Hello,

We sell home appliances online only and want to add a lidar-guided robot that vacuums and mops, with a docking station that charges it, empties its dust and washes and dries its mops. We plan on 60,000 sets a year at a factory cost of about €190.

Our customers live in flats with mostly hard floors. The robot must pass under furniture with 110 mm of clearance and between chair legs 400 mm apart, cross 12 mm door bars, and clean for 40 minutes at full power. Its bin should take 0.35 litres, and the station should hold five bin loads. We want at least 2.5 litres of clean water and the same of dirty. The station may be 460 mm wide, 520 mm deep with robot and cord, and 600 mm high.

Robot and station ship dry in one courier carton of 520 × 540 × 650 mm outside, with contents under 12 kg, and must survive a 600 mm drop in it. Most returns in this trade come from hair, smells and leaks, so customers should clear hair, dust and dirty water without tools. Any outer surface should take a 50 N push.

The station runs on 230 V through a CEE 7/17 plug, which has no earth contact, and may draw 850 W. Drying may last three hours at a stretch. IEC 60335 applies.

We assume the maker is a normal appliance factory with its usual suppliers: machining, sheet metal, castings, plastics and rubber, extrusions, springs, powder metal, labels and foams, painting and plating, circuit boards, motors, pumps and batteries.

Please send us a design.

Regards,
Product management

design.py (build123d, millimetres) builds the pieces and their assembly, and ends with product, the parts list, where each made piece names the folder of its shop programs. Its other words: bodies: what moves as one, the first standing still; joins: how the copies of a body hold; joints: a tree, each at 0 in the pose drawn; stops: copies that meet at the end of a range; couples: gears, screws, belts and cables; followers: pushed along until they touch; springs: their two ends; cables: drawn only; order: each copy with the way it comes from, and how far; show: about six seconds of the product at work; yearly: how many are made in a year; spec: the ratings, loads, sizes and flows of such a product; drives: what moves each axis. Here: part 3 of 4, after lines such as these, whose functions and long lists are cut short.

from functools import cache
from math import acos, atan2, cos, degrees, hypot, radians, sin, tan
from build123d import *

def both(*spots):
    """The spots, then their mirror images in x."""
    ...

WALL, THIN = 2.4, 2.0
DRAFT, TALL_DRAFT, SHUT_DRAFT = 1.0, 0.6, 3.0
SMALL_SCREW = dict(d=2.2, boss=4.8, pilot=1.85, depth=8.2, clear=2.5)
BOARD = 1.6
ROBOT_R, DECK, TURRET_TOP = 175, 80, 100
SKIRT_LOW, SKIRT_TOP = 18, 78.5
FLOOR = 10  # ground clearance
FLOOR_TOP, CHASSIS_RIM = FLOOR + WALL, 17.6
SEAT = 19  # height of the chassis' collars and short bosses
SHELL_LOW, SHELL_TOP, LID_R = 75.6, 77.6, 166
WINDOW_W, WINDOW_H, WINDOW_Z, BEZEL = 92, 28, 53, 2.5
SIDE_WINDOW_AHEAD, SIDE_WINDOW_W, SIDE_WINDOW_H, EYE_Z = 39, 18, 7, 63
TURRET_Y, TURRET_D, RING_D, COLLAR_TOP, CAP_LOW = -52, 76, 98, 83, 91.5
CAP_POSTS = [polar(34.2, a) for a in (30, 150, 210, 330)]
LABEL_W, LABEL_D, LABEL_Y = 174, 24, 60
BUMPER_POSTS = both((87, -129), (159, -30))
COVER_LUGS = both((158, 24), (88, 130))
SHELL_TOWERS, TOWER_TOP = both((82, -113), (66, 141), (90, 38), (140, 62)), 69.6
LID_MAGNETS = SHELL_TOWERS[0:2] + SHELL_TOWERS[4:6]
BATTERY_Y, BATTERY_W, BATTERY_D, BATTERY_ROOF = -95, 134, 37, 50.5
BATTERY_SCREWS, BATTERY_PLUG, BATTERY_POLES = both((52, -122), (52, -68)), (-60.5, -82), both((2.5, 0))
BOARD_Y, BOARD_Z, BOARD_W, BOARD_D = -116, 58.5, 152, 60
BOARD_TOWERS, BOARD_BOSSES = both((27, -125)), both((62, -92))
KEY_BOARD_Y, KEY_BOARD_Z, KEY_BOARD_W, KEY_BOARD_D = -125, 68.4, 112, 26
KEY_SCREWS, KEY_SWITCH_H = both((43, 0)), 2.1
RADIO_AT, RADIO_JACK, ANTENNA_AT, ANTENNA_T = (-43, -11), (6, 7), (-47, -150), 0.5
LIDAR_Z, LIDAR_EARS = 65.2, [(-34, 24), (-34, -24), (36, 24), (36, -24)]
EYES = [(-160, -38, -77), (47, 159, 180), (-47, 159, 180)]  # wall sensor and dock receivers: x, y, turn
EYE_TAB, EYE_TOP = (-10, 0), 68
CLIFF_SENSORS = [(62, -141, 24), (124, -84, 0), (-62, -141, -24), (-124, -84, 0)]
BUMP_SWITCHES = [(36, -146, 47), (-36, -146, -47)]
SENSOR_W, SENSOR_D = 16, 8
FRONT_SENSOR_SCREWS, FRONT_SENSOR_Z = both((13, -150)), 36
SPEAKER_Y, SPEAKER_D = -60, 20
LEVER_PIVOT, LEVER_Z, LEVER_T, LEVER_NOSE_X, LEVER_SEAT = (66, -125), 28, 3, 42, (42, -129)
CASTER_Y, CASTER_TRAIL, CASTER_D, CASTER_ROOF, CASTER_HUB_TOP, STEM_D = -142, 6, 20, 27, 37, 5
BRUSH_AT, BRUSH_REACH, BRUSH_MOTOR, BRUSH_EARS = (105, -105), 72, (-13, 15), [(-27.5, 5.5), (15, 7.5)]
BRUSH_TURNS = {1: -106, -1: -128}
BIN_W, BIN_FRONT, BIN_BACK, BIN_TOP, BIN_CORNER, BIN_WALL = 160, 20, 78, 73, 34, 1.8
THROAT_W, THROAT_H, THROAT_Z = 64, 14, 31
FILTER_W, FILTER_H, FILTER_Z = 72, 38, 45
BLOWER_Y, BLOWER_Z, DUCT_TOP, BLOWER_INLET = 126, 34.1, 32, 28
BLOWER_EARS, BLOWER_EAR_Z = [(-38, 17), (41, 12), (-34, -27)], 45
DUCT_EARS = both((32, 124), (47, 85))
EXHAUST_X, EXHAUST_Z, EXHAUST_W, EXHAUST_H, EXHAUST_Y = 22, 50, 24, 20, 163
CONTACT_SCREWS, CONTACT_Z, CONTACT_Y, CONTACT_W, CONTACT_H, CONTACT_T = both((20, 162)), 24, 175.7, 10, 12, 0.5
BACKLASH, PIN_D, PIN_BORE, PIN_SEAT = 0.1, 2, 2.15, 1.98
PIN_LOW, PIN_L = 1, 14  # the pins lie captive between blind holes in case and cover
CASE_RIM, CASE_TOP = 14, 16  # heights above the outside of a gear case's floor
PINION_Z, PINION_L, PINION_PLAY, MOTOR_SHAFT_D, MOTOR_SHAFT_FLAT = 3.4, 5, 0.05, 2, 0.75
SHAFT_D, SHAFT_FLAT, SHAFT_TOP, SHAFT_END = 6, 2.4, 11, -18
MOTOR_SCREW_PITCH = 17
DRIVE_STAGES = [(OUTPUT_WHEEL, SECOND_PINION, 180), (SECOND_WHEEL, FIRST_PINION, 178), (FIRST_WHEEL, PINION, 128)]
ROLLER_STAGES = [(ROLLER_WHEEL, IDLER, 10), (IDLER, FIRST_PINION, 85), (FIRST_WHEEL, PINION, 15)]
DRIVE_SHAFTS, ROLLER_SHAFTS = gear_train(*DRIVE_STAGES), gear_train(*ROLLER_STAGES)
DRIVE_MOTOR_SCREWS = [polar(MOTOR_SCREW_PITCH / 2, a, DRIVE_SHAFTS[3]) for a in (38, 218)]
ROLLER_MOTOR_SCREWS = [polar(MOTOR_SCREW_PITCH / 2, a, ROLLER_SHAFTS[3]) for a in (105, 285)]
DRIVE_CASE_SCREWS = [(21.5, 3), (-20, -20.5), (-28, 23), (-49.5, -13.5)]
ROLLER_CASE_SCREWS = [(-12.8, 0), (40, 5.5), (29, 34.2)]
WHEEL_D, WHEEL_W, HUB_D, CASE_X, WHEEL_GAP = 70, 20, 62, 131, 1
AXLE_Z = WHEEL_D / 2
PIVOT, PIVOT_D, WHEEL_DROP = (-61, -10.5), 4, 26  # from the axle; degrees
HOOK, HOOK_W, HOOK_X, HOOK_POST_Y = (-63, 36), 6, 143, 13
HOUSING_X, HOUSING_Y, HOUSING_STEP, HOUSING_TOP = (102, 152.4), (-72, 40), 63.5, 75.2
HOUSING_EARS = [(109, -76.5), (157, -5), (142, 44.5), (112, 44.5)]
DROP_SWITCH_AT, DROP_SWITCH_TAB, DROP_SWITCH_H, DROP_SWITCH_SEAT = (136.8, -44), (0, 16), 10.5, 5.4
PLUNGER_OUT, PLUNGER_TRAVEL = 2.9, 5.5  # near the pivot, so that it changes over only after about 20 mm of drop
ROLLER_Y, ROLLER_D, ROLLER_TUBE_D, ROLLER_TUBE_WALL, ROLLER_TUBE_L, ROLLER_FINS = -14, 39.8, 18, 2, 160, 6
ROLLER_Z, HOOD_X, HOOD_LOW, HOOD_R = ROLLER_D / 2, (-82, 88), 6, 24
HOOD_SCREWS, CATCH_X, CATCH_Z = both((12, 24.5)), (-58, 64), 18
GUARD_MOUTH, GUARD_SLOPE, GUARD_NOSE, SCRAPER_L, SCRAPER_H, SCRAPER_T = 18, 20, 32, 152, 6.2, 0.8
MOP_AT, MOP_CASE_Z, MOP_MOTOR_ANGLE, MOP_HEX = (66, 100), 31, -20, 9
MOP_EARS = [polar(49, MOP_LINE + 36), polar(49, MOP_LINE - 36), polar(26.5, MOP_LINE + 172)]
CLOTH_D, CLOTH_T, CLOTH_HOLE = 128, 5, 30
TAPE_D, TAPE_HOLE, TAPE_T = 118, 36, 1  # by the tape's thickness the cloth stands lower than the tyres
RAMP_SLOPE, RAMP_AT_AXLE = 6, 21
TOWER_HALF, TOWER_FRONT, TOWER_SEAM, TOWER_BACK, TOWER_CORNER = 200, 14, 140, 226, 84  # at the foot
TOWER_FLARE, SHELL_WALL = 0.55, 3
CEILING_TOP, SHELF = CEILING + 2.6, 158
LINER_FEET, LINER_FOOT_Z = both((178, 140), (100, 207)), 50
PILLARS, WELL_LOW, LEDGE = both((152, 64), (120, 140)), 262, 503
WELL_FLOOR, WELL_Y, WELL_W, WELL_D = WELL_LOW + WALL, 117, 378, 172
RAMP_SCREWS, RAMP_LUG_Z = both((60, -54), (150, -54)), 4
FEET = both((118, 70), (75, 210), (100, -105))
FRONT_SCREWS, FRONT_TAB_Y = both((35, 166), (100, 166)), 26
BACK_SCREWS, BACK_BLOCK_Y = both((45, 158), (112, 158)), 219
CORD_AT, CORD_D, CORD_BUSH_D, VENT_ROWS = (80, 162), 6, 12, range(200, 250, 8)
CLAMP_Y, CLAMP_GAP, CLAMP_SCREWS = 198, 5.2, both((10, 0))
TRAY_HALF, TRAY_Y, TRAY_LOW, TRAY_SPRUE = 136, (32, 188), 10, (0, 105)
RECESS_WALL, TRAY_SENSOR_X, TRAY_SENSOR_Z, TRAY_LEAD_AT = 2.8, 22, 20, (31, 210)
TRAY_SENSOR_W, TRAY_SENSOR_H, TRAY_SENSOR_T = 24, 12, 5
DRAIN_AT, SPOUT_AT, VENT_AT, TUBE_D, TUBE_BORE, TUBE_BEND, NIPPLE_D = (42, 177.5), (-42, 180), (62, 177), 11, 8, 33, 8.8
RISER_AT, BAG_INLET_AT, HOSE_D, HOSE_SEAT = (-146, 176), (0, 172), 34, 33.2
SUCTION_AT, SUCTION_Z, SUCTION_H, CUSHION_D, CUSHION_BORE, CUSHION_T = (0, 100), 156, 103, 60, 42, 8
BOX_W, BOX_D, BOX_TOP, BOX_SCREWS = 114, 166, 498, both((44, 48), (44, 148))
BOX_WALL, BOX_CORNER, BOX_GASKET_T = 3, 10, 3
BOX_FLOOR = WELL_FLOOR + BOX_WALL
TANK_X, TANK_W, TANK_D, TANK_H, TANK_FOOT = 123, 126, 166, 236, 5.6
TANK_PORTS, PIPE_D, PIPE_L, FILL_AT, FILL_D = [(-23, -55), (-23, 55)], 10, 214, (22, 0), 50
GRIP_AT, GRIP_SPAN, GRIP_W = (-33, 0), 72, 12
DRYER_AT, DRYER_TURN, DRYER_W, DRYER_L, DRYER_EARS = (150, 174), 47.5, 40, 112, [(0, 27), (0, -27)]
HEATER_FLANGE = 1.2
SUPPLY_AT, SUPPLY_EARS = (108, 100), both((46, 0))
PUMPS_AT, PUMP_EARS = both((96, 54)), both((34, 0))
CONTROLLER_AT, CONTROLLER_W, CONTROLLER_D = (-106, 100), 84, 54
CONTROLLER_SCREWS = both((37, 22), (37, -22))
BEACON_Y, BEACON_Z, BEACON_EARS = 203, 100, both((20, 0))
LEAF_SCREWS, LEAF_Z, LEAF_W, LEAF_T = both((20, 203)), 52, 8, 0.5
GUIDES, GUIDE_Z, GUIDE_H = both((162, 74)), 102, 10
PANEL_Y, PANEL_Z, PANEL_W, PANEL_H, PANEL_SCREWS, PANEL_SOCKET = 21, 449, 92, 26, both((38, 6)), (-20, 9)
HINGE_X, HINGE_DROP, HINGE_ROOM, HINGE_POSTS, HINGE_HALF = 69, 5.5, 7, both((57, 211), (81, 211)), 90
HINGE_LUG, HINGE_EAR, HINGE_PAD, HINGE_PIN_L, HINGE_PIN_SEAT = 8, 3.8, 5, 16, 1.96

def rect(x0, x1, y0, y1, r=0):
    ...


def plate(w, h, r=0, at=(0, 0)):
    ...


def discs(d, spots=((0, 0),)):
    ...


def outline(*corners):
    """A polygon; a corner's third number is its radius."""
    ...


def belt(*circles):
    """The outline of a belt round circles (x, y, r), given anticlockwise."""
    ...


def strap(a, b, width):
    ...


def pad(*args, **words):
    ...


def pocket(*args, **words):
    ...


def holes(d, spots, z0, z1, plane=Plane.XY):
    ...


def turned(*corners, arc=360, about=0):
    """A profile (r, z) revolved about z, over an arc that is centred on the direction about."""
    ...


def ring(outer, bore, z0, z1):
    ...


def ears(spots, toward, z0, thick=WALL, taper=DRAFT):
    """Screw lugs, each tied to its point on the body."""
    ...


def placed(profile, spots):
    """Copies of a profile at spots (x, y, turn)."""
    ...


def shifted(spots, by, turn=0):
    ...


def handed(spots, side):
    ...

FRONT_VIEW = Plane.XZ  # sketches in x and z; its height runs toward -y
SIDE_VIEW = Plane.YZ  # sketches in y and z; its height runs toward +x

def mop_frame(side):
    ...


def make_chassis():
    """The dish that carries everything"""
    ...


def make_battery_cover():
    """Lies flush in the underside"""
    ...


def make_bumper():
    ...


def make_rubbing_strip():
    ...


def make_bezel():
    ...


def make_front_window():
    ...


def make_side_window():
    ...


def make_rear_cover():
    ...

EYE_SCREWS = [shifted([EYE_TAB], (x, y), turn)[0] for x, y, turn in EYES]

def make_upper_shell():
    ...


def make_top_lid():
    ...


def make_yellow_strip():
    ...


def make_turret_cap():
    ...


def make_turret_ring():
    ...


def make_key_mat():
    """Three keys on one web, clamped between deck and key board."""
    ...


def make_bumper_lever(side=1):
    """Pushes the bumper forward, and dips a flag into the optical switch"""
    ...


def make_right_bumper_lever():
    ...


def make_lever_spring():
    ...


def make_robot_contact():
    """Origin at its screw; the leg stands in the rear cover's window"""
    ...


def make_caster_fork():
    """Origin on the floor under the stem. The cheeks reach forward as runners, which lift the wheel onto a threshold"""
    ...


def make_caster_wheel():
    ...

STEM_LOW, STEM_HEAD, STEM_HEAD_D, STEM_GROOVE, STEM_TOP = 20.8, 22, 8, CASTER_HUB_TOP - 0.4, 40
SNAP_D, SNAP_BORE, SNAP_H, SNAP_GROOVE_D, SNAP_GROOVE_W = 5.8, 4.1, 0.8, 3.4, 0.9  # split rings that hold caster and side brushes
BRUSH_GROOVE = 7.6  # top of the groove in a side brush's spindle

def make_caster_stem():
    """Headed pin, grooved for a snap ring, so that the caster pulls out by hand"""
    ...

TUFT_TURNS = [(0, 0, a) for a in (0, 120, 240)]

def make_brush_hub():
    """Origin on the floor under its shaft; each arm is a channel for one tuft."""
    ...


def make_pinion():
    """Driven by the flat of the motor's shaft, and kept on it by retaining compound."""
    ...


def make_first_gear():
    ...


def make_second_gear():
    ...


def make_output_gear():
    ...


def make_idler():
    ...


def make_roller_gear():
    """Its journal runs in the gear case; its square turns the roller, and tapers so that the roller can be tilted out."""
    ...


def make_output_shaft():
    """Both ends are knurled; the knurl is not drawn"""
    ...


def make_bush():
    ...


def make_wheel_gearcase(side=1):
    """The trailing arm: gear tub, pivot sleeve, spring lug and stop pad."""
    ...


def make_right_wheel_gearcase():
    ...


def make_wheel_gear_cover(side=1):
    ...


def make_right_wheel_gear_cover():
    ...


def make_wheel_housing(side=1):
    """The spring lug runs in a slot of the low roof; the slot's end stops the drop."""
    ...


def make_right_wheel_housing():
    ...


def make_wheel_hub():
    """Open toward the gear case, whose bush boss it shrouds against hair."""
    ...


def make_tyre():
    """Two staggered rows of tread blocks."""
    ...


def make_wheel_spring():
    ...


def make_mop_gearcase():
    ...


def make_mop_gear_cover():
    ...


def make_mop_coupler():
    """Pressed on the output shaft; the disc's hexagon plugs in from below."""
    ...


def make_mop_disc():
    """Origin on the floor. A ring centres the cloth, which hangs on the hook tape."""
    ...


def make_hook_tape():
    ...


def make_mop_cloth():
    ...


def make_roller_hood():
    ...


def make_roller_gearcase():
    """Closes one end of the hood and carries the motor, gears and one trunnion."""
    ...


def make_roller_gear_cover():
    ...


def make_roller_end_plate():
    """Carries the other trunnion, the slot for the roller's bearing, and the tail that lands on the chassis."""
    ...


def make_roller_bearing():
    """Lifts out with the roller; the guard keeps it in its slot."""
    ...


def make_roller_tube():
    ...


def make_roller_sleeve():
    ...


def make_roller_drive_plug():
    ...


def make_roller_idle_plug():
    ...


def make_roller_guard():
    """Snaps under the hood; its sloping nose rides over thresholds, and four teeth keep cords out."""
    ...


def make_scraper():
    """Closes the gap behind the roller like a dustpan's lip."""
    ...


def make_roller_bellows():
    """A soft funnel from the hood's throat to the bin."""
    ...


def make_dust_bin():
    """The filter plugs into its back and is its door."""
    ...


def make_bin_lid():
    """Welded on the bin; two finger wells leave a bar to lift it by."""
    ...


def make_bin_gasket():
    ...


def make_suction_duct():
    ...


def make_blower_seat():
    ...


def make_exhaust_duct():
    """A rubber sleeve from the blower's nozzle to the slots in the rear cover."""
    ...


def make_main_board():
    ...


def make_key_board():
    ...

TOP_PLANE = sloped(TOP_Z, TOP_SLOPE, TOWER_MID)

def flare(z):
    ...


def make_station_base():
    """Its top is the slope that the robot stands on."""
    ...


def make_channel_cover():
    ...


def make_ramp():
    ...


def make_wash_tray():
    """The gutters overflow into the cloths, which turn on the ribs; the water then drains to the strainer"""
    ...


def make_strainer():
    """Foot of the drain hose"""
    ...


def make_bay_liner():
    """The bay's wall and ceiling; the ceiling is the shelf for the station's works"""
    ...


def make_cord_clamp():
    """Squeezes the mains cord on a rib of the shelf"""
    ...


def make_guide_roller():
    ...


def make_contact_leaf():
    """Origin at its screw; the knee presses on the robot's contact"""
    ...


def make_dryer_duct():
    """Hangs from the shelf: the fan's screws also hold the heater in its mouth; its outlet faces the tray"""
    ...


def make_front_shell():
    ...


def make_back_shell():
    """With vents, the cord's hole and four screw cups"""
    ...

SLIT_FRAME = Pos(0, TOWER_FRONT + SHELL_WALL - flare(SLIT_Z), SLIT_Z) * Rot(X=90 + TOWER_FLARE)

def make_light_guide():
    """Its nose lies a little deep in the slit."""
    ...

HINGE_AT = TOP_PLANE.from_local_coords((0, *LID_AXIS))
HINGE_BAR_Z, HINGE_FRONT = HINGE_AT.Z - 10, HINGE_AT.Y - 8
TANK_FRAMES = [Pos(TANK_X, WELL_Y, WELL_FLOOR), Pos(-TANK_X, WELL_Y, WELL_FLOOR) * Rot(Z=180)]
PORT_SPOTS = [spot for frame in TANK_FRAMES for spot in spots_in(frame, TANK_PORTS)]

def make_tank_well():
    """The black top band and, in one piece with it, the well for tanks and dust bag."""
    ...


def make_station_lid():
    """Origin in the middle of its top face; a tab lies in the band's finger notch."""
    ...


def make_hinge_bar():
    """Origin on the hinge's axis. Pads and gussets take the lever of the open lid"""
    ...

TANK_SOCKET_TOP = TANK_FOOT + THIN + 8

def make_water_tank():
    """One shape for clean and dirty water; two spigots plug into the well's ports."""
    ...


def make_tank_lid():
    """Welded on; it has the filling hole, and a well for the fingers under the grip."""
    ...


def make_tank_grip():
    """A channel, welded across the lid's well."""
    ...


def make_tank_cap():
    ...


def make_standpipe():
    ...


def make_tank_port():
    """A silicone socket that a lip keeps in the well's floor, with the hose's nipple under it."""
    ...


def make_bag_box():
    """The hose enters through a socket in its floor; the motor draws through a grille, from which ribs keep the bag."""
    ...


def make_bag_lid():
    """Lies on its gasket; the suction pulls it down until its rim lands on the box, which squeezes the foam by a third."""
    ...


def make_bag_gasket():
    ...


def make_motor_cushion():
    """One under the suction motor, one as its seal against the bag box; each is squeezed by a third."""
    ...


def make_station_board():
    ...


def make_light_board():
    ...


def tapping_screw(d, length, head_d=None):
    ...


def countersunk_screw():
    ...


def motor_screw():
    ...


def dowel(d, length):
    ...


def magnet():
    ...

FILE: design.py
def snap_ring():
    """Split, with a ramp on either side, so that it squeezes through a bore at a firm pull."""
    with BuildPart() as clip:
        add(turned((SNAP_BORE / 2, 0), (STEM_D / 2, 0), (SNAP_D / 2, SNAP_H / 2), (STEM_D / 2, SNAP_H), (SNAP_BORE / 2, SNAP_H)))
        pocket(rect(0, 5, -1.1, 1.1), 0, SNAP_H, 0)
    return clip.part


def block(profile, z0, z1, plane=Plane.XY):
    with BuildPart() as body:
        pad(profile, z0, z1, 0, plane)
    return body.part


def motor_can(d, length, encoder=False):
    """Shaft along +z from the face at z = 0."""
    with BuildPart() as can:
        add(turned((1.03, 1.5), (3.2, 1.5), (3.2, 0), (d / 2, 0, 1), (d / 2, -length), (1.03, -length)))
        holes(2, both((MOTOR_SCREW_PITCH / 2, 0)), 0, -4)
        pad(discs(d - 4) - discs(4) if encoder else [plate(3, 0.6, 0, at) for at in both((d / 2 - 4, 0))], -length, -length - 1.6, 0)
    return can.part


def motor_shaft(reach, length, encoder=False):
    with BuildPart() as shaft:
        pad(discs(MOTOR_SHAFT_D), reach, -length - 4.5 * encoder, 0)
        pocket(rect(MOTOR_SHAFT_FLAT, 2, -2, 2), reach, reach - PINION_L, 0)
        if encoder:
            pad(discs(13), -length - 2.4, -length - 4.6, 0)
    return shaft.part


def brush_motor(side):
    """Origin on its output shaft, under the gearbox."""
    motor, lugs = handed([BRUSH_MOTOR], side), handed(BRUSH_EARS, side)
    with BuildPart() as unit:
        pad(belt((0, 0, 12), (*motor[0], 13)), 0, 13, 0)
        pad(discs(24, motor), 13, 35, 0)
        ears(lugs, [motor[0], (0, 0)], 0, taper=0)
        holes(6.1, [(0, 0)], 0, 10)
    return unit.part


def brush_spindle():
    with BuildPart() as spindle:
        pad(discs(6), -2, 10, 0)
        pad(plate(5.4, 5.4), -2, 11 - SEAT, 0)
        add(turned((0, 5.2 - SEAT), (STEM_D / 2 - 0.6, 5.2 - SEAT), (STEM_D / 2, 5.8 - SEAT), (STEM_D / 2, 12 - SEAT), (0, 12 - SEAT)))
        add(ring(8, SNAP_GROOVE_D, BRUSH_GROOVE - SNAP_GROOVE_W - SEAT, BRUSH_GROOVE - SEAT), mode=Mode.SUBTRACT)
    return spindle.part


def bristle_tuft():
    """As the floor bends it."""
    stations = ((9, 6.25, 3, 1.5), (24, 6.25, 3, 1.5), (58, 1.2, 6, 1.4), (BRUSH_REACH, 0.6, 7, 1.2))
    with BuildPart() as tuft:
        loft([SIDE_VIEW.offset(x) * plate(w, h, 0, (0, z)) for x, z, w, h in stations], ruled=True)
    return tuft.part


def lidar_base():
    with BuildPart() as base:
        pad(belt((0, 0, 30), (53.4, 0, 13)), 0, 10, 0)
        pad(discs(24, [(53.4, 0)]), 0, -7, 0)
        ears(LIDAR_EARS, [(x / 2, y / 2) for x, y in LIDAR_EARS], 0, taper=0)
        holes(30.1, [(0, 0)], 3, 10)
    return base.part


def lidar_head():
    with BuildPart() as head:
        add(turned((0, 3), (15, 3), (15, 10.4), (28, 10.4), (28, 31.8, 1.5), (0, 31.8)))
        holes(7, both((9, 22)), 20, 30, FRONT_VIEW)
    return head.part


def blower_case():
    """Origin under the inlet; the nozzle points to the back."""
    nozzle, reach = (EXHAUST_X, EXHAUST_Z - BLOWER_Z), BLOWER_Y - EXHAUST_Y
    with BuildPart() as case:
        add(turned((0, 0), (35, 0, 4), (35, 28, 4), (18, 28), (18, 37), (0, 37)))
        pad(plate(EXHAUST_W, EXHAUST_H, 2, nozzle), 0, reach, 0, FRONT_VIEW)
        ears(BLOWER_EARS, [(x * 0.7, y * 0.7) for x, y in BLOWER_EARS], BLOWER_EAR_Z - BLOWER_Z, taper=0)
        holes(65, [(0, 0)], 2, 26)
        holes(BLOWER_INLET, [(0, 0)], 0, 2)
        holes(4.1, [(0, 0)], 26, 35)
        pocket(plate(EXHAUST_W - 3, EXHAUST_H - 3, 1, nozzle), -2, reach, 0, FRONT_VIEW)
    return case.part


def impeller():
    with BuildPart() as wheel:
        pad(discs(54), 15, 17, 0)
        pad(discs(4), 17, 35, 0)
        pad(placed(outline((12, -0.5), (26, 5), (25.7, 6), (12, 0.5)), [(0, 0, a) for a in range(0, 360, 40)]), 15, 3, 0)
    return wheel.part


def dust_filter():
    with BuildPart() as cartridge:
        pad(plate(FILTER_W + 8, FILTER_H + 8, 1), 0, 10, 0)
        pocket([plate(2, FILTER_H, 0, (x, 0)) for x in range(-34, 35, 4)], 10, 2, 0)
    return cartridge.part


def floor_sensor(slotted):
    with BuildPart() as sensor:
        pad(plate(SENSOR_W, SENSOR_D), 0, 12 if slotted else 8, 0)
        pocket(plate(4, SENSOR_D), 12, 5, 0) if slotted else holes(3, both((3, 0)), 0, 1)
    return sensor.part


def battery_plug():
    with BuildPart() as plug:
        pad(plate(9.8, 7.8, 2), -2.6, 0, 0)
        pad(plate(13, 11, 1), 0, 2.4, 0)
        holes(2.2, BATTERY_POLES, -3, 3)
    return plug.part


def speaker():
    r = SPEAKER_D / 2
    return turned((0, 2), (r - 5, 2), (r - 1.5, 0), (r, 0), (r, 5), (0, 5))


def drop_switch():
    with BuildPart() as switch:
        pad(rect(-2.8, 2.8, -5, 12), 0, DROP_SWITCH_H, 0)
        pad(strap((0, 10), DROP_SWITCH_TAB, 5.6), DROP_SWITCH_SEAT, DROP_SWITCH_SEAT + 1.6, 0)
        holes(2.5, [(0, 0)], 0, DROP_SWITCH_H - 0.6)
        holes(SMALL_SCREW["clear"], [DROP_SWITCH_TAB], 0, DROP_SWITCH_H)
    return switch.part


def switch_plunger():
    """Pressed in by the wheel's arm, until the wheel hangs nearly right down."""
    return turned((0, -PLUNGER_OUT), (1.2, -PLUNGER_OUT, 1), (1.2, DROP_SWITCH_H - 1.4), (0, DROP_SWITCH_H - 1.4))


def front_sensor():
    with BuildPart() as sensor:
        pad(plate(62, 18, 4, (0, WINDOW_Z)), 154.5, 162, 0, FRONT_VIEW)
        pad(rect(-17, 17, -158, -154.5), FRONT_SENSOR_Z, WINDOW_Z, 0)
        ears(FRONT_SENSOR_SCREWS, [(x, y - 4) for x, y in FRONT_SENSOR_SCREWS], FRONT_SENSOR_Z, taper=0)
        holes(7, [(x, WINDOW_Z) for x in (-22, 0, 22)], 160.5, 162, FRONT_VIEW)
    return sensor.part


def eye():
    """Infrared module that looks toward -y, with one screw tab."""
    with BuildPart() as module:
        pad(plate(13, 7, 1), -9, 0, 0)
        pad(strap((0, 0), EYE_TAB, 6), -1.6, 0, 0)
        holes(SMALL_SCREW["clear"], [EYE_TAB], -2, 0)
        holes(4, [(0, EYE_Z - EYE_TOP)], 2.5, 4, FRONT_VIEW)
    return module.part


def mains_unit():
    with BuildPart() as unit:
        pad(plate(82, 46, 3), 0, 34, 0)
        ears(SUPPLY_EARS, [(x * 0.8, y) for x, y in SUPPLY_EARS], 0, taper=0)
    return unit.part


PUMP_NOZZLES, PUMP_H = [(-18, 7), (-18, -7)], 38


def pump():
    with BuildPart() as unit:
        pad(plate(28, 28, 3, (0, 14)), -28, -4, 0, SIDE_VIEW)
        pad(discs(24.4, [(0, 14)]), -4, 28, 0, SIDE_VIEW)
        pad(plate(56, 12), 0, 4, 0)
        ears(PUMP_EARS, [(x * 0.7, y) for x, y in PUMP_EARS], 0, taper=0)
        pad(discs(NIPPLE_D, PUMP_NOZZLES), 28, PUMP_H, 0)
        holes(5, PUMP_NOZZLES, 14, PUMP_H)
        pocket(plate(8, 19, 0, (PUMP_NOZZLES[0][0], 0)), 8, 14, 0)
    return unit.part


def heater():
    with BuildPart() as unit:
        pad(plate(34, 34, 2), 0, -19, 0)
        pad(plate(DRYER_W, DRYER_W, 4), 0, HEATER_FLANGE, 0)
        ears(DRYER_EARS, [(0, y * 0.7) for _, y in DRYER_EARS], 0, HEATER_FLANGE, 0)
        pocket([plate(2.8, 28, 0, (x, 0)) for x in range(-12, 13, 4)], HEATER_FLANGE, -19, 0)
    return unit.part


def dryer_fan():
    with BuildPart() as fan:
        pad(plate(DRYER_W, DRYER_W, 4), 0, 15, 0)
        ears(DRYER_EARS, [(0, y * 0.7) for _, y in DRYER_EARS], 0, taper=0)
        holes(36, [(0, 0)], 0, 15)
        pad([discs(18), plate(38, 2), plate(2, 38)], 3, 13, 0)
    return fan.part


def suction_motor():
    top = SUCTION_H
    with BuildPart() as motor:
        add(turned((0, 0), (31.2, 0), (31.2, top - 42), (52, top - 38), (52, top, 8), (18, top), (18, top - 6), (48, top - 6), (48, top - 30), (4.05, top - 30), (4.05, 20), (0, 20)))
        pad(rect(28, 38, -6, 6), 0, 14, 0)
        pocket(placed(rect(14, 60, -5, 5), [(0, 0, a) for a in range(45, 360, 90)]), top - 36, top - 26, 0)
    return motor.part


def suction_impeller():
    with BuildPart() as wheel:
        pad(discs(88), SUCTION_H - 22, SUCTION_H - 20, 0)
        pad(discs(8), 21, SUCTION_H - 22, 0)
        pad(placed(outline((16, -0.5), (42, 9), (41.7, 10), (16, 0.5)), [(0, 0, a) for a in range(0, 360, 40)]), SUCTION_H - 20, SUCTION_H - 8, 0)
    return wheel.part


def hose(corners, d=TUBE_D, bore=TUBE_BORE, bend=TUBE_BEND):
    """Both of its ends stand upright."""
    with BuildPart() as tube:
        with BuildLine() as path:
            FilletPolyline(*corners, radius=bend)
        sweep(Pos(corners[0]) * (discs(d) - discs(bore)), path.line)
    return tube.part


def upright_hose(start, end, heights):
    """Between two upright ends; heights: its start, its two corners and its end."""
    return hose([(*spot, z) for spot, z in zip((start, start, end, end), heights)])


def dust_bag():
    """Its card collar slips over the socket in the box's floor."""
    low = BOX_FLOOR + 8
    with BuildPart() as bag:
        pad(plate(BOX_W - 16, BOX_D - 15, 14, (0, WELL_Y + 1)), low, BOX_TOP - 20, 0)
        pocket(plate(BOX_W - 18, BOX_D - 17, 13, (0, WELL_Y + 1)), low + 2, BOX_TOP - 21, 0)
        holes(HOSE_D + 2.8, [BAG_INLET_AT], low, low + 2)
    return bag.part


def beacon():
    with BuildPart() as unit:
        pad(plate(27, 9, 1), BEACON_Z - SHELF - 8, WALL, 0)
        pad(plate(22, 8, 2, (0, BEACON_Z - SHELF)), 4, 4.9, 0, FRONT_VIEW)
        ears(BEACON_EARS, [(x / 2, y) for x, y in BEACON_EARS], 0, taper=0)
    return unit.part


def cord_bush():
    """A lip snaps in behind the shell."""
    r, wall = CORD_BUSH_D / 2 + 0.25, SHELL_WALL + 0.1
    return turned((3, -8), (r - 0.8, -8), (r + 0.8, -wall - 1), (r + 0.8, -wall), (r, -wall), (r, 0), (8, 0), (8, 2), (5.5, 2), (4.5, 14), (3, 14))


def mains_plug():
    """CEE 7/17: pins of 4.8, 19 apart."""
    with BuildPart() as plug:
        add(turned((0, 0), (5, 0), (6, 16), (15, 30), (18, 34), (18, 46), (0, 46)))
        pad(discs(4.8, both((9.5, 0))), 46, 65, 0)
    return plug.part


# ================================================================ Places

ROBOT = Pos(0, 0, RAMP_AT_AXLE) * Rot(X=RAMP_SLOPE)
SIDES = (1, -1)  # the robot's left, then its right
FLIP = Rot(X=180)


def wheel_frame(side):
    return ROBOT * Plane((side * CASE_X, 0, AXLE_Z), (0, side, 0), (side, 0, 0)).location


def roller_frame(x):
    """On the roller's axis: x forward, y up, z toward the gear end."""
    return ROBOT * Plane((x, ROLLER_Y, ROLLER_Z), (0, -1, 0), (-1, 0, 0)).location


def meshed(frame, spots, stages):
    """The place of each shaft, turned so that its teeth stand in the gaps of the one before."""
    turns = [0]
    for a, b, (gear, mate, _) in zip(spots, spots[1:], stages):
        line = degrees(atan2(b[1] - a[1], b[0] - a[0]))
        turns.append(line + 180 + 180 / mate[1] - (turns[-1] - line) * gear[1] / mate[1])
    return [frame * Pos(spot) * Rot(Z=turn) for spot, turn in zip(spots, turns)]


def at(frame, spots, z, turn=Rot()):
    return [frame * Pos(spot[0], spot[1], z) * Rot(Z=spot[2] if len(spot) > 2 else 0) * turn for spot in spots]


def motor_place(frame, shaft, screws, z=0):
    (x0, y0), (x1, y1) = screws
    return frame * Pos(*shaft, z) * Rot(Z=degrees(atan2(y1 - y0, x1 - x0)))


WORLD, FRONT, SIDE = Location(), FRONT_VIEW.location, SIDE_VIEW.location
WHEEL_FRAMES, MOP_FRAMES, GEAR_END = [wheel_frame(s) for s in SIDES], [ROBOT * mop_frame(s) for s in SIDES], roller_frame(HOOD_X[0])
DRIVE_FRAMES = list(zip(WHEEL_FRAMES + MOP_FRAMES, (*SIDES, 1, 1)))  # left and right wheel, left and right mop
TRAINS = [meshed(frame, handed(DRIVE_SHAFTS, side), DRIVE_STAGES) for frame, side in DRIVE_FRAMES] + [meshed(GEAR_END, ROLLER_SHAFTS, ROLLER_STAGES)]
WHEEL_MOTORS = [motor_place(frame, handed(DRIVE_SHAFTS, side)[3], handed(DRIVE_MOTOR_SCREWS, side)) for frame, side in DRIVE_FRAMES[:2]]
MOP_MOTORS = [motor_place(frame, DRIVE_SHAFTS[3], DRIVE_MOTOR_SCREWS, CASE_TOP) * FLIP for frame in MOP_FRAMES]
ROLLER_MOTOR = motor_place(GEAR_END, ROLLER_SHAFTS[3], ROLLER_MOTOR_SCREWS)
ROLLER_START = HOOD_X[0] + 4
BRUSHES = [ROBOT * Pos(side * BRUSH_AT[0], BRUSH_AT[1]) * Rot(Z=BRUSH_TURNS[side]) for side in SIDES]
MOPS = [train[0] * Pos(0, 0, -MOP_CASE_Z) for train in TRAINS[2:4]]
CASTER, LIDAR, BLOWER = ROBOT * Pos(0, CASTER_Y), ROBOT * Pos(0, TURRET_Y, LIDAR_Z), ROBOT * Pos(0, BLOWER_Y, BLOWER_Z)
CASTER_AXLE = CASTER * Pos(0, CASTER_TRAIL, CASTER_D / 2) * Rot(Y=90)
BIN_REAR = ROBOT * Pos(0, BIN_BACK, BIN_TOP) * Rot(X=90 - TALL_DRAFT) * Pos(0, FILTER_Z - BIN_TOP)
DRYER = Pos(*DRYER_AT, SHELF) * Rot(Z=DRYER_TURN)
PORTS = [place for frame in TANK_FRAMES for place in at(frame, TANK_PORTS, 0)]  # dirty: air, inlet; clean: vent, outlet
CORD_EXIT = Pos(CORD_AT[0], TOWER_BACK + flare(CORD_AT[1]), CORD_AT[1]) * Rot(X=-90)
CORD_CLAMP = Pos(CORD_AT[0], CLAMP_Y, CORD_AT[1] + CLAMP_GAP / 2)
NOZZLE_Z, PORT_Z = SHELF + 29, WELL_LOW - 4
(AIR_INLET, AIR_OUTLET), (WATER_OUTLET, WATER_INLET) = shifted(PUMP_NOZZLES, PUMPS_AT[0], 180), shifted(PUMP_NOZZLES, PUMPS_AT[1])
PLUG_AT = (330, 205, 18)
LEVEL_SENSORS = [Pos(x, WELL_Y + WELL_D / 2 + WALL - (LEDGE - z) * tan(radians(TALL_DRAFT)), z) * Rot(X=-90 - TALL_DRAFT)
                 for x, z in ((PORT_SPOTS[1][0], LEDGE - 40), (PORT_SPOTS[2][0], WELL_FLOOR + 24))]
TRAY_SENSOR = Pos(TRAY_SENSOR_X, TRAY_Y[1] + RECESS_WALL + (TRAY_SENSOR_Z - TRAY_LOW + WALL) * tan(radians(DRAFT)), TRAY_SENSOR_Z) * Rot(X=-90 - DRAFT)


if __name__ == "__main__":
    screw, short_screw, long_screw = tapping_screw(2.9, 9.5), tapping_screw(2.9, 8), tapping_screw(2.9, 13)
    small_screw, tiny_screw, flange_screw = tapping_screw(2.2, 9.5), tapping_screw(2.2, 6.5), tapping_screw(2.9, 8, 8.4)
    each = lambda piece, places: [place * piece for place in places]
    in_drives = lambda spots, z: [place for frame, side in DRIVE_FRAMES for place in at(frame, handed(spots, side), z)]
    assembly = Compound(children=[
        WORLD * make_station_base(),  # Station base-1
        WORLD * make_channel_cover(),  # Dust channel cover-1
        TRAY_SENSOR * block(plate(TRAY_SENSOR_W, TRAY_SENSOR_H, 1), 0, TRAY_SENSOR_T),  # Tray sensor-1
        WORLD * make_ramp(),  # Ramp-1
        *each(screw, at(WORLD, RAMP_SCREWS, RAMP_LUG_Z, FLIP)),  # Ramp screw
        *each(turned((0, 0), (6, 0), (5.05, -3), (0, -3)), at(WORLD, FEET, 3)),  # Foot
        WORLD * make_wash_tray(),  # Wash tray-1
        Pos(*DRAIN_AT, TRAY_LOW + THIN) * make_strainer(),  # Strainer-1
        *each(make_contact_leaf(), at(WORLD, LEAF_SCREWS, LEAF_Z)),  # Charging contact leaf
        *each(short_screw, at(WORLD, LEAF_SCREWS, LEAF_Z + LEAF_T)),  # Leaf screw
        WORLD * make_bay_liner(),  # Bay liner-1
        *each(screw, at(WORLD, LINER_FEET, LINER_FOOT_Z + WALL)),  # Liner screw
        *each(make_guide_roller(), at(WORLD, GUIDES, GUIDE_Z)),  # Guide roller
        *each(flange_screw, at(WORLD, GUIDES, GUIDE_Z - 0.1, FLIP)),  # Guide screw
        Pos(*SUPPLY_AT, SHELF) * mains_unit(),  # Power supply-1
        Pos(*PUMPS_AT[0], SHELF) * Rot(Z=180) * pump(),  # Air pump-1
        Pos(*PUMPS_AT[1], SHELF) * pump(),  # Water pump-1
        Pos(0, BEACON_Y, SHELF) * beacon(),  # Homing beacon-1
        *each(screw, at(WORLD, shifted(SUPPLY_EARS, SUPPLY_AT) + [spot for centre in PUMPS_AT for spot in shifted(PUMP_EARS, centre)] + shifted(BEACON_EARS, (0, BEACON_Y)), SHELF + WALL)),  # Shelf screw
        CORD_CLAMP * make_cord_clamp(),  # Cord clamp-1
        *each(screw, at(CORD_CLAMP, CLAMP_SCREWS, WALL)),  # Clamp screw
        Pos(*CONTROLLER_AT, SHELF) * make_station_board(),  # Station board-1
        *each(short_screw, at(Pos(CONTROLLER_AT), CONTROLLER_SCREWS, SHELF + BOARD)),  # Station board screw
        DRYER * make_dryer_duct(),  # Dryer duct-1
        DRYER * Pos(0, 0, WALL) * heater(),  # Heater-1
        DRYER * Pos(0, 0, WALL + HEATER_FLANGE) * dryer_fan(),  # Dryer fan-1
        *each(long_screw, at(DRYER, DRYER_EARS, 2 * WALL + HEATER_FLANGE)),  # Dryer screw
        Pos(*SUCTION_AT, (CEILING_TOP + SUCTION_Z - CUSHION_T) / 2) * make_motor_cushion(),  # Motor cushion-1
        Pos(*SUCTION_AT, SUCTION_Z) * suction_motor(),  # Suction motor-1
        Pos(*SUCTION_AT, SUCTION_Z) * suction_impeller(),  # Suction impeller-1
        Pos(*SUCTION_AT, (SUCTION_Z + SUCTION_H + WELL_FLOOR - CUSHION_T) / 2) * make_motor_cushion(),  # Motor cushion-2
        WORLD * hose([(*RISER_AT, 44), (*RISER_AT, 202), (*BAG_INLET_AT, 202), (*BAG_INLET_AT, BOX_FLOOR + 8)], HOSE_D, HOSE_D - 4, 44),  # Dust hose-1
        WORLD * upright_hose(AIR_INLET, PORT_SPOTS[0], (NOZZLE_Z, 206, 238, PORT_Z)),  # Air hose-1
        WORLD * upright_hose(AIR_OUTLET, VENT_AT, (NOZZLE_Z, 262, 170, 50)),  # Vent hose-1
        WORLD * upright_hose(DRAIN_AT, PORT_SPOTS[1], (TRAY_LOW + THIN + 11, 190, 230, PORT_Z)),  # Drain hose-1
        WORLD * upright_hose(WATER_INLET, PORT_SPOTS[3], (NOZZLE_Z, 206, 238, PORT_Z)),  # Water hose-1
        WORLD * upright_hose(WATER_OUTLET, SPOUT_AT, (NOZZLE_Z, 256, 166, 46)),  # Spout hose-1
        WORLD * make_front_shell(),  # Front shell-1
        *each(screw, at(FRONT, FRONT_SCREWS, -FRONT_TAB_Y - 2.4, FLIP)),  # Front shell screw
        SLIT_FRAME * make_light_guide(),  # Light guide-1
        FRONT * Pos(0, PANEL_Z, -PANEL_Y) * make_light_board(),  # Light board-1
        *each(tiny_screw, at(FRONT * Pos(0, PANEL_Z), PANEL_SCREWS, -PANEL_Y, FLIP)),  # Light board screw
        WORLD * make_back_shell(),  # Back shell-1
        *each(screw, at(FRONT, BACK_SCREWS, -BACK_BLOCK_Y - WALL, FLIP)),  # Back shell screw
        CORD_EXIT * cord_bush(),  # Cord grommet-1
        Pos(PLUG_AT) * Rot(Y=90) * Rot(Z=90) * mains_plug(),  # Mains plug-1
        WORLD * make_tank_well(),  # Tank well-1

        *each(screw, at(WORLD, PILLARS, WELL_FLOOR)),  # Well screw
        *each(make_tank_port(), PORTS),  # Tank port
        *each(block(plate(14, 8, 1), 0, 4), LEVEL_SENSORS),  # Level sensor
        WORLD * make_bag_box(),  # Bag box-1
        *each(screw, at(WORLD, BOX_SCREWS, WELL_LOW, FLIP)),  # Bag box screw
        WORLD * dust_bag(),  # Dust bag-1
        Pos(0, 0, BOX_TOP + BOX_GASKET_T) * make_bag_lid(),  # Bag lid-1
        Pos(0, WELL_Y, BOX_TOP) * make_bag_gasket(),  # Bag gasket-1
        *each(make_water_tank(), TANK_FRAMES),  # Water tank
        *each(make_tank_lid(), [frame * Pos(0, 0, TANK_H) for frame in TANK_FRAMES]),  # Tank lid
        *each(make_tank_grip(), [frame * Pos(*GRIP_AT, TANK_H + THIN) for frame in TANK_FRAMES]),  # Tank grip
        *each(make_tank_cap(), [frame * Pos(*FILL_AT, TANK_H + THIN) for frame in TANK_FRAMES]),  # Tank cap
        *each(make_standpipe(), [port * Pos(0, 0, TANK_FOOT + THIN) for port in PORTS[:3]]),  # Standpipe
        PORTS[3] * Pos(0, 0, TANK_FOOT + THIN) * ring(PIPE_D + 0.3, 5, 0, 16),  # Tank valve-1
        *each(ring(26, PIPE_D + 0.8, 0, 22), [port * Pos(0, 0, TANK_SOCKET_TOP) for port in PORTS[1:3]]),  # Float
        Pos(HINGE_AT) * make_hinge_bar(),  # Hinge bar-1
        *each(long_screw, at(WORLD, HINGE_POSTS, HINGE_BAR_Z + HINGE_PAD)),  # Hinge screw
        TOP_PLANE.location * make_station_lid(),  # Station lid-1
        *each(dowel(PIN_D, HINGE_PIN_L), [Pos(HINGE_AT) * SIDE * Pos(0, 0, x - HINGE_PIN_L / 2) for x in (HINGE_X, -HINGE_X)]),  # Hinge pin

        ROBOT * make_chassis(),  # Chassis-1
        ROBOT * Pos(0, BATTERY_Y, FLOOR_TOP + 18.8) * block(plate(BATTERY_D, 37.6, 9), -BATTERY_W / 2, BATTERY_W / 2, SIDE_VIEW),  # Battery-1
        ROBOT * Pos(*BATTERY_PLUG, BATTERY_ROOF + 2.2) * battery_plug(),  # Battery plug-1
        ROBOT * make_battery_cover(),  # Battery cover-1
        *each(countersunk_screw(), at(ROBOT, BATTERY_SCREWS, FLOOR, FLIP)),  # Battery screw
        CASTER * make_caster_fork(),  # Caster fork-1
        CASTER * make_caster_stem(),  # Caster stem-1
        CASTER * Pos(0, 0, STEM_GROOVE) * snap_ring(),  # Caster ring-1
        CASTER_AXLE * make_caster_wheel(),  # Caster wheel-1
        CASTER_AXLE * Pos(0, 0, -8) * dowel(3, 16),  # Caster axle-1
        *each(floor_sensor(False), at(ROBOT, CLIFF_SENSORS, FLOOR_TOP)),  # Cliff sensor
        *each(floor_sensor(True), at(ROBOT, BUMP_SWITCHES, FLOOR_TOP)),  # Bumper switch
        ROBOT * Pos(0, SPEAKER_Y, FLOOR_TOP) * speaker(),  # Speaker-1
        ROBOT * front_sensor(),  # Obstacle sensor-1
        *each(screw, at(ROBOT, FRONT_SENSOR_SCREWS, FRONT_SENSOR_Z + WALL)),  # Sensor screw
        ROBOT * make_bumper_lever(),  # Left bumper lever-1
        ROBOT * make_right_bumper_lever(),  # Right bumper lever-1
        *each(flange_screw, at(ROBOT, both(LEVER_PIVOT), LEVER_Z + LEVER_T + 0.2)),  # Lever screw
        *each(make_lever_spring(), at(ROBOT, both(LEVER_SEAT), LEVER_Z + LEVER_T / 2, Rot(X=-90))),  # Lever spring
        ROBOT * make_bumper(),  # Bumper-1
        *each(flange_screw, at(ROBOT, BUMPER_POSTS, SKIRT_LOW + WALL + 0.2)),  # Bumper screw
        ROBOT * make_rubbing_strip(),  # Rubbing strip-1
        ROBOT * make_bezel(),  # Window bezel-1
        ROBOT * make_front_window(),  # Front window-1
        ROBOT * Rot(Z=-90) * make_side_window(),  # Side window-1
        ROBOT * make_rear_cover(),  # Rear cover-1
        *each(short_screw, at(ROBOT, COVER_LUGS, SKIRT_LOW + THIN)),  # Rear cover screw
        *each(make_robot_contact(), at(ROBOT, CONTACT_SCREWS, CONTACT_Z)),  # Charging contact
        *each(short_screw, at(ROBOT, CONTACT_SCREWS, CONTACT_Z + CONTACT_T)),  # Contact screw

        WHEEL_FRAMES[0] * make_wheel_gearcase(),  # Left wheel gearcase-1
        WHEEL_FRAMES[1] * make_right_wheel_gearcase(),  # Right wheel gearcase-1
        WHEEL_FRAMES[0] * make_wheel_gear_cover(),  # Left wheel gear cover-1
        WHEEL_FRAMES[1] * make_right_wheel_gear_cover(),  # Right wheel gear cover-1
        *each(make_mop_gearcase(), MOP_FRAMES),  # Mop gearcase
        *each(make_mop_gear_cover(), MOP_FRAMES),  # Mop gear cover
        GEAR_END * make_roller_gearcase(),  # Roller gearcase-1
        GEAR_END * make_roller_gear_cover(),  # Roller gear cover-1
        *each(make_bush(), WHEEL_FRAMES + MOP_FRAMES),  # Bush
        *each(make_output_shaft(), [train[0] for train in TRAINS[:4]]),  # Output shaft
        *each(make_output_gear(), [train[0] for train in TRAINS[:4]]),  # Output gear
        *each(make_second_gear(), [train[1] for train in TRAINS[:4]]),  # Second gear
        *each(make_first_gear(), [train[2] for train in TRAINS]),  # First gear
        *each(make_pinion(), [train[3] * Pos(0, 0, PINION_Z) for train in TRAINS]),  # Pinion
        TRAINS[4][1] * make_idler(),  # Idler gear-1
        TRAINS[4][0] * make_roller_gear(),  # Roller gear-1
        *each(dowel(PIN_D, PIN_L), in_drives(DRIVE_SHAFTS[1:3], PIN_LOW) + at(GEAR_END, ROLLER_SHAFTS[1:3], PIN_LOW)),  # Gear pin
        *each(small_screw, in_drives(DRIVE_CASE_SCREWS, CASE_TOP) + at(GEAR_END, ROLLER_CASE_SCREWS, CASE_TOP)),  # Gearbox screw
        *each(motor_can(32, 20, True), WHEEL_MOTORS),  # Wheel motor
        *each(motor_shaft(PINION_Z + PINION_L, 20, True), [train[3] for train in TRAINS[:2]]),  # Wheel motor shaft
        *each(motor_can(32, 20), MOP_MOTORS),  # Mop motor
        *each(motor_shaft(CASE_TOP - PINION_Z, 20), [train[3] * Pos(0, 0, CASE_TOP) * FLIP for train in TRAINS[2:4]]),  # Mop motor shaft
        ROLLER_MOTOR * motor_can(24.4, 31),  # Roller motor-1
        TRAINS[4][3] * motor_shaft(PINION_Z + PINION_L, 31),  # Roller motor shaft-1
        *each(motor_screw(), [place for motor in (*WHEEL_MOTORS, *MOP_MOTORS, ROLLER_MOTOR) for place in at(motor, both((MOTOR_SCREW_PITCH / 2, 0)), THIN)]),  # Motor screw

        *each(make_wheel_hub(), [train[0] for train in TRAINS[:2]]),  # Wheel hub
        *each(make_tyre(), [train[0] for train in TRAINS[:2]]),  # Tyre
        ROBOT * make_wheel_housing(),  # Left wheel housing-1
        ROBOT * make_right_wheel_housing(),  # Right wheel housing-1
        *each(screw, at(ROBOT, both(*HOUSING_EARS), SEAT + WALL)),  # Housing screw
        *each(dowel(PIVOT_D, 50), [frame * Pos(side * PIVOT[0], PIVOT[1], HOUSING_X[0] + 0.2 - CASE_X) for frame, side in DRIVE_FRAMES[:2]]),  # Pivot pin
        *each(make_wheel_spring(), at(ROBOT, both((HOOK_X, HOOK[0] + HOOK_W / 2)), AXLE_Z + HOOK[1], Rot(X=-90))),  # Suspension spring
        *each(drop_switch(), at(ROBOT, both(DROP_SWITCH_AT), HOUSING_STEP)),  # Wheel drop switch
        *each(switch_plunger(), at(ROBOT, both(DROP_SWITCH_AT), HOUSING_STEP)),  # Switch plunger
        *each(tiny_screw, at(ROBOT, both(*shifted([DROP_SWITCH_TAB], DROP_SWITCH_AT)), HOUSING_STEP + DROP_SWITCH_SEAT + 1.6)),  # Switch screw

        *each(screw, [place for frame in MOP_FRAMES for place in at(frame, MOP_EARS, THIN)]),  # Mop drive screw
        *each(make_mop_coupler(), [train[0] for train in TRAINS[2:4]]),  # Mop coupler
        *each(make_mop_disc(), MOPS),  # Mop disc
        *each(make_hook_tape(), [mop * Pos(0, 0, CLOTH_T - TAPE_T) for mop in MOPS]),  # Hook tape
        *each(make_mop_cloth(), [mop * Pos(0, 0, -TAPE_T) for mop in MOPS]),  # Mop cloth
        *each(magnet(), [mop * Pos(0, 0, MOP_CASE_Z + SHAFT_END - 2) for mop in MOPS]),  # Mop magnet

        ROBOT * make_roller_hood(),  # Roller hood-1
        roller_frame(HOOD_X[1]) * make_roller_end_plate(),  # Roller end plate-1
        *each(small_screw, at(GEAR_END, HOOD_SCREWS, THIN) + at(roller_frame(HOOD_X[1]), HOOD_SCREWS, -THIN, FLIP)),  # Hood screw
        roller_frame(ROLLER_START + ROLLER_TUBE_L) * make_roller_tube(),  # Roller tube-1
        roller_frame(ROLLER_START + ROLLER_TUBE_L) * make_roller_sleeve(),  # Roller sleeve-1
        roller_frame(ROLLER_START) * FLIP * make_roller_drive_plug(),  # Roller drive plug-1
        roller_frame(ROLLER_START + ROLLER_TUBE_L) * make_roller_idle_plug(),  # Roller idle plug-1
        roller_frame(HOOD_X[1]) * make_roller_bearing(),  # Roller bearing-1
        ROBOT * make_roller_guard(),  # Roller guard-1
        ROBOT * Pos(2, ROLLER_Y + GUARD_MOUTH, HOOD_LOW - WALL) * Rot(X=90 - GUARD_SLOPE) * Pos(0, -0.6) * make_scraper(),  # Scraper-1
        ROBOT * Pos(0, 11.7, THROAT_Z) * Rot(X=-90) * make_roller_bellows(),  # Roller bellows-1

        ROBOT * Pos(*BRUSH_AT, SEAT) * brush_motor(1),  # Left brush gearmotor-1
        ROBOT * Pos(-BRUSH_AT[0], BRUSH_AT[1], SEAT) * brush_motor(-1),  # Right brush gearmotor-1
        BRUSHES[0] * Pos(0, 0, SEAT) * brush_spindle(),  # Left brush spindle-1
        BRUSHES[1] * Pos(0, 0, SEAT) * brush_spindle(),  # Right brush spindle-1
        *each(screw, at(ROBOT, both(*shifted(BRUSH_EARS, BRUSH_AT)), SEAT + WALL)),  # Brush motor screw
        *each(make_brush_hub(), BRUSHES),  # Side brush hub
        *each(bristle_tuft(), [place for brush in BRUSHES for place in at(brush, TUFT_TURNS, 0)]),  # Bristle tuft
        *each(snap_ring(), [brush * Pos(0, 0, BRUSH_GROOVE) * FLIP for brush in BRUSHES]),  # Side brush ring

        ROBOT * make_dust_bin(),  # Dust bin-1
        ROBOT * make_bin_lid(),  # Bin lid-1
        BIN_REAR * dust_filter(),  # Filter-1
        BIN_REAR * Pos(0, 0, -2.1) * make_bin_gasket(),  # Bin gasket-1
        ROBOT * make_suction_duct(),  # Suction duct-1
        *each(screw, at(ROBOT, DUCT_EARS, SEAT + WALL)),  # Duct screw
        ROBOT * Pos(0, BLOWER_Y, DUCT_TOP) * make_blower_seat(),  # Blower seat-1
        BLOWER * blower_case(),  # Blower-1
        BLOWER * impeller(),  # Blower impeller-1
        *each(screw, at(ROBOT * Pos(0, BLOWER_Y), BLOWER_EARS, BLOWER_EAR_Z + WALL)),  # Blower screw
        ROBOT * make_exhaust_duct(),  # Exhaust duct-1

        ROBOT * Pos(0, BOARD_Y, BOARD_Z) * make_main_board(),  # Main board-1
        *each(short_screw, at(ROBOT, BOARD_TOWERS + BOARD_BOSSES, BOARD_Z + BOARD)),  # Main board screw
        ROBOT * make_upper_shell(),  # Upper shell-1
        *each(screw, at(ROBOT, SHELL_TOWERS, TOWER_TOP + WALL)),  # Upper shell screw
        ROBOT * Pos(0, TURRET_Y) * make_turret_cap(),  # Turret cap-1
        *each(small_screw, at(ROBOT * Pos(0, TURRET_Y), CAP_POSTS, COLLAR_TOP - THIN, FLIP)),  # Turret screw
        ROBOT * Pos(0, TURRET_Y) * make_turret_ring(),  # Turret ring-1
        LIDAR * lidar_base(),  # Lidar-1
        LIDAR * lidar_head(),  # Lidar head-1
        *each(screw, at(LIDAR, LIDAR_EARS, 0, FLIP)),  # Lidar screw
        ROBOT * Pos(*ANTENNA_AT, SHELL_LOW - ANTENNA_T) * block(plate(30, 8, 1), 0, ANTENNA_T),  # Antenna-1
        ROBOT * make_key_mat(),  # Key mat-1
        ROBOT * Pos(0, KEY_BOARD_Y, KEY_BOARD_Z) * make_key_board(),  # Key board-1
        *each(tiny_screw, at(ROBOT * Pos(0, KEY_BOARD_Y), KEY_SCREWS, KEY_BOARD_Z, FLIP)),  # Key board screw
        *each(eye(), at(ROBOT, EYES[:1], EYE_TOP)),  # Wall sensor
        *each(eye(), at(ROBOT, EYES[1:], EYE_TOP)),  # Dock receiver
        *each(tiny_screw, at(ROBOT, EYE_SCREWS, EYE_TOP - 1.6, FLIP)),  # Receiver screw
        ROBOT * make_top_lid(),  # Top lid-1
        *each(magnet(), at(ROBOT, LID_MAGNETS, TOWER_TOP + 4.9)),  # Lid magnet
        ROBOT * Pos(0, LABEL_Y, DECK) * make_yellow_strip(),  # Yellow strip-1
    ])


# ================================================================ Product

def made(material, finish, *names, **words):
    return {name: {"folder": name.lower().replace(" ", "_"), "material": material, "finish": finish, **words} for name in names}


def bought(what, *names, **words):
    return {name: {"bought": what, **words} for name in names}


def unit(what, grams, finish, *names, **words):
    return bought(what, *names, grams=grams, finish=finish, **words)


def copies(name, *numbers):
    return [f"{name}-{k}" for k in numbers or (1,)]


def upto(name, last, first=1):
    return copies(name, *range(first, last + 1))


def ones(*names):
    return [f"{name}-1" for name in names]


def point(frame, *xyz):
    return [round(v, 3) for v in (frame * Pos(*xyz or (0, 0, 0))).position]


def way(frame, *xyz):
    return [round(v, 5) for v in (frame * Pos(*xyz or (0, 0, 1))).position - frame.position]


SILVER, BLACK, GLOSS, GREY, WHITE = "#8f8e88 paint", "#1e1f22 plastic", "#101114 plastic", "#55575a plastic", "#ecebe4 plastic"
MOTOR_THREADS = [{"male": False, "d": 2, "pitch": 0.4, "from": [x, 0, 0], "to": [x, 0, -4]} for x, _ in both((MOTOR_SCREW_PITCH / 2, 0))]
WHEEL_MOTOR = "brushed DC motor size 500, 14.4 V, 4400 rpm, 6 mNm, 22 mNm stall, D-shaft, with Hall encoder and suppression capacitors"
MOP_MOTOR = "brushed DC motor size 500, 14.4 V, 8600 rpm, 5 mNm, 25 mNm stall, D-shaft, with suppression capacitors"
ROLLER_DC = "brushed DC motor size 370, 14.4 V, 10000 rpm, 10 mNm, 50 mNm stall, D-shaft, with suppression capacitors"
BRUSH_UNIT = "geared DC motor for a side brush, 14.4 V 1.5 W, 50:1, 160 rpm, with suppression capacitors, {} hand"
LIDAR_UNIT = "triangulation lidar 5 V 1.2 W, 0.15 to 8 m, 6 Hz, with belt motor and encoder"
BLOWER_UNIT = "brushless motor with centrifugal blower, 14.4 V 36 W, 3200 Pa, 20000 rpm, with driver and speed encoder"
SUCTION_UNIT = "double-insulated vacuum motor 230 V 800 W, 36000 rpm, with thermal cut-out and suppression"
DROP_UNIT = "plunger switch 30 V 0.1 A, stroke 6 mm, 0.4 N"
own_thread = lambda start, end: [{"male": True, "d": 2.9, "pitch": -1.3, "from": [0, 0, start], "to": [0, 0, end]}]

PIECES = {
    **made("PC-ABS V0", BLACK, "Chassis"),
    **made("ABS", SILVER, "Bumper", "Rear cover"),
    **made("ABS V0", SILVER, "Front shell", "Back shell"),
    **made("ABS", GLOSS, "Top lid", "Upper shell", "Station lid"),
    **made("ABS V0", GLOSS, "Tank well"),
    **made("ABS V0", GREY, "Bag box"),
    **made("ABS V0", BLACK, "Bay liner"),
    **made("PC-ABS", "#34353a plastic", "Turret cap"),
    **made("ABS", "chrome", "Turret ring"),
    **made("ABS", "copper", "Window bezel"),
    **made("PC", "#26231f plastic", "Front window", "Side window"),
    **made("PC", "#4a4a46 plastic", "Light guide"),
    **made("PET", "#c2ae22 plastic", "Yellow strip"),
    **made("ABS", BLACK, "Station base", "Dust channel cover", "Ramp", "Battery cover", "Left wheel housing", "Right wheel housing", "Left wheel gearcase",
           "Right wheel gearcase", "Left wheel gear cover", "Right wheel gear cover", "Mop gearcase", "Mop gear cover",
           "Roller hood", "Roller end plate", "Suction duct", "Wheel hub", "Side brush hub"),
    **made("ABS", GREY, "Wash tray", "Strainer", "Bag lid", "Roller guard", "Roller tube", "Mop disc", "Bin lid"),
    **made("ABS", "clear", "Dust bin"),
    **made("PP", "#c9d3d8 plastic", "Water tank", "Tank lid", "Tank grip", "Standpipe"),
    **made("PBT-GF30 V0", BLACK, "Dryer duct"),
    **made("acetal (POM)", WHITE, "First gear", "Output gear", "Roller gear", "Left bumper lever", "Right bumper lever", "Roller bearing", "Mop coupler"),
    **made("acetal (POM)", GREY, "Guide roller"),
    **made("PA6", "#d9d2b8 plastic", "Second gear", "Idler gear"),
    **made("PA6", BLACK, "Caster fork", "Caster wheel"),
    **made("PA6-GF30", BLACK, "Roller gearcase", "Roller gear cover", "Cord clamp", "Hinge bar"),
    **made("PA6", GREY, "Roller drive plug", "Roller idle plug"),
    **made("TPE", "black rubber", "Tyre", "Roller bellows", "Exhaust duct"),
    **made("silicone", "#262a33 rubber", "Key mat"),  # smoke-tinted, so that the keys' lights shine through
    **made("rubber EPDM", "#2c2b28 rubber", "Rubbing strip", "Scraper"),
    **made("TPE", "#3b4a8c rubber", "Roller sleeve"),
    **made("silicone", "grey rubber", "Tank cap", "Tank port"),
    **made("foam", "black foam", "Bin gasket", "Blower seat", "Motor cushion", "Bag gasket"),  # closed cells; the softest grade for the two gaskets
    **made("felt", "#d8d8d4 felt", "Mop cloth"),  # microfibre pile with a loop back
    **made("fabric", "white fabric", "Hook tape"),
    **made("brass C360", "brass", "Pinion"),
    **made("stainless steel 420", "stainless steel", "Output shaft"),  # a magnetic grade, for the mop discs' magnets
    **made("sintered bronze", "bronze", "Bush"),
    **made("cold-heading steel C10C", "zinc steel", "Caster stem"),
    **made("brass C260", "nickel", "Charging contact"),
    **made("phosphor bronze", "nickel", "Charging contact leaf", flexible=True),
    **made("stainless steel 304", "stainless steel", "Suspension spring", "Lever spring"),
    **made("FR4", "green", "Main board", "Key board", "Station board", "Light board"),
    **bought("TAPPING 2.9x9.5", "Ramp screw", "Liner screw", "Shelf screw", "Clamp screw", "Front shell screw", "Back shell screw", "Well screw", "Bag box screw", "Sensor screw", "Housing screw",
             "Mop drive screw", "Brush motor screw", "Duct screw", "Blower screw", "Upper shell screw", "Lidar screw"),
    **bought("TAPPING 2.9x8", "Leaf screw", "Station board screw", "Rear cover screw", "Contact screw", "Main board screw"),
    **bought("TAPPING 2.9x13", "Dryer screw", "Hinge screw"),
    **bought("TAPPING 2.2x9.5", "Gearbox screw", "Hood screw", "Turret screw"),
    **bought("TAPPING 2.2x6.5", "Light board screw", "Switch screw", "Key board screw", "Receiver screw"),
    **unit("washer-head tapping screw 2.9 x 8", 0.8, "zinc steel", "Guide screw", "Lever screw", "Bumper screw", material="steel", threads=own_thread(0, -8)),
    **unit("countersunk tapping screw ISO 7050 2.9 x 9.5", 0.5, "zinc steel", "Battery screw", material="steel", threads=own_thread(-1.5, -9.5)),
    **bought("ISO7045 M2x5", "Motor screw"),  # fitted with thread locker
    **bought("ISO2338 2x14", "Gear pin"), **unit("steel pin 2 x 16, knurled at one end", 0.4, "zinc steel", "Hinge pin", material="steel"),
    **unit("steel pin 3 x 16, knurled at one end", 0.9, "zinc steel", "Caster axle", material="steel"), **unit("steel pin 4 x 50, knurled at one end", 4.9, "zinc steel", "Pivot pin", material="steel"),
    **unit("split snap ring 5.8 x 4.1 x 0.8", 0.01, WHITE, "Caster ring", "Side brush ring", material="acetal (POM)"), **bought("MAGNET 6x2", "Mop magnet", "Lid magnet"), **bought("FOOT 12x3", "Foot"),
    **unit(WHEEL_MOTOR, 63, "zinc steel", "Wheel motor", threads=MOTOR_THREADS), **unit(WHEEL_MOTOR, 2.5, "steel", "Wheel motor shaft"),
    **unit(MOP_MOTOR, 59, "zinc steel", "Mop motor", threads=MOTOR_THREADS), **unit(MOP_MOTOR, 0.8, "steel", "Mop motor shaft"),
    **unit(ROLLER_DC, 53, "zinc steel", "Roller motor", threads=MOTOR_THREADS), **unit(ROLLER_DC, 1, "steel", "Roller motor shaft"),
    **unit(BRUSH_UNIT.format("left"), 48, BLACK, "Left brush gearmotor"), **unit(BRUSH_UNIT.format("left"), 2, WHITE, "Left brush spindle", material="acetal (POM)"),
    **unit(BRUSH_UNIT.format("right"), 48, BLACK, "Right brush gearmotor"), **unit(BRUSH_UNIT.format("right"), 2, WHITE, "Right brush spindle", material="acetal (POM)"),
    **unit(LIDAR_UNIT, 70, BLACK, "Lidar"), **unit(LIDAR_UNIT, 40, GLOSS, "Lidar head"),
    **unit(BLOWER_UNIT, 135, BLACK, "Blower"), **unit(BLOWER_UNIT, 25, GREY, "Blower impeller"),
    **unit("lithium-ion battery pack 14.4 V 5.2 Ah, 8 cells, with protection board, thermistor and keyed blade socket", 400, "#1f5fd0 plastic", "Battery"),
    **unit("keyed blade plug for the battery, 10 A", 1, BLACK, "Battery plug"),
    **unit("tuft of nylon bristles", 0.4, "#9a9a96 plastic", "Bristle tuft", material="PA6", flexible=True),
    **unit("pleated HEPA filter with mesh 80 x 46 x 10, in a soft frame with a pull tab", 14, WHITE, "Filter", material="TPE"),
    **unit("infrared cliff sensor 3.3 V", 2, BLACK, "Cliff sensor"),
    **unit("slotted optical switch 3.3 V", 1.5, BLACK, "Bumper switch"),
    **unit(DROP_UNIT, 1.4, GREY, "Wheel drop switch"), **unit(DROP_UNIT, 0.1, WHITE, "Switch plunger"),
    **unit("line-laser obstacle sensor 5 V 0.6 W", 16, BLACK, "Obstacle sensor"),
    **unit("infrared wall sensor 3.3 V", 1.5, BLACK, "Wall sensor"),
    **unit("infrared receiver 38 kHz 3.3 V", 1.5, BLACK, "Dock receiver"),
    **unit("self-adhesive flex antenna 2.4 GHz, 30 x 8, with a coaxial lead and U.FL plug", 0.6, BLACK, "Antenna"),
    **unit("speaker 20 mm 8 ohm 1 W", 4, GREY, "Speaker"),
    **unit("enclosed class II power supply 230 V to 20 V 2.5 A, with fuse and two mains relays", 210, BLACK, "Power supply"),
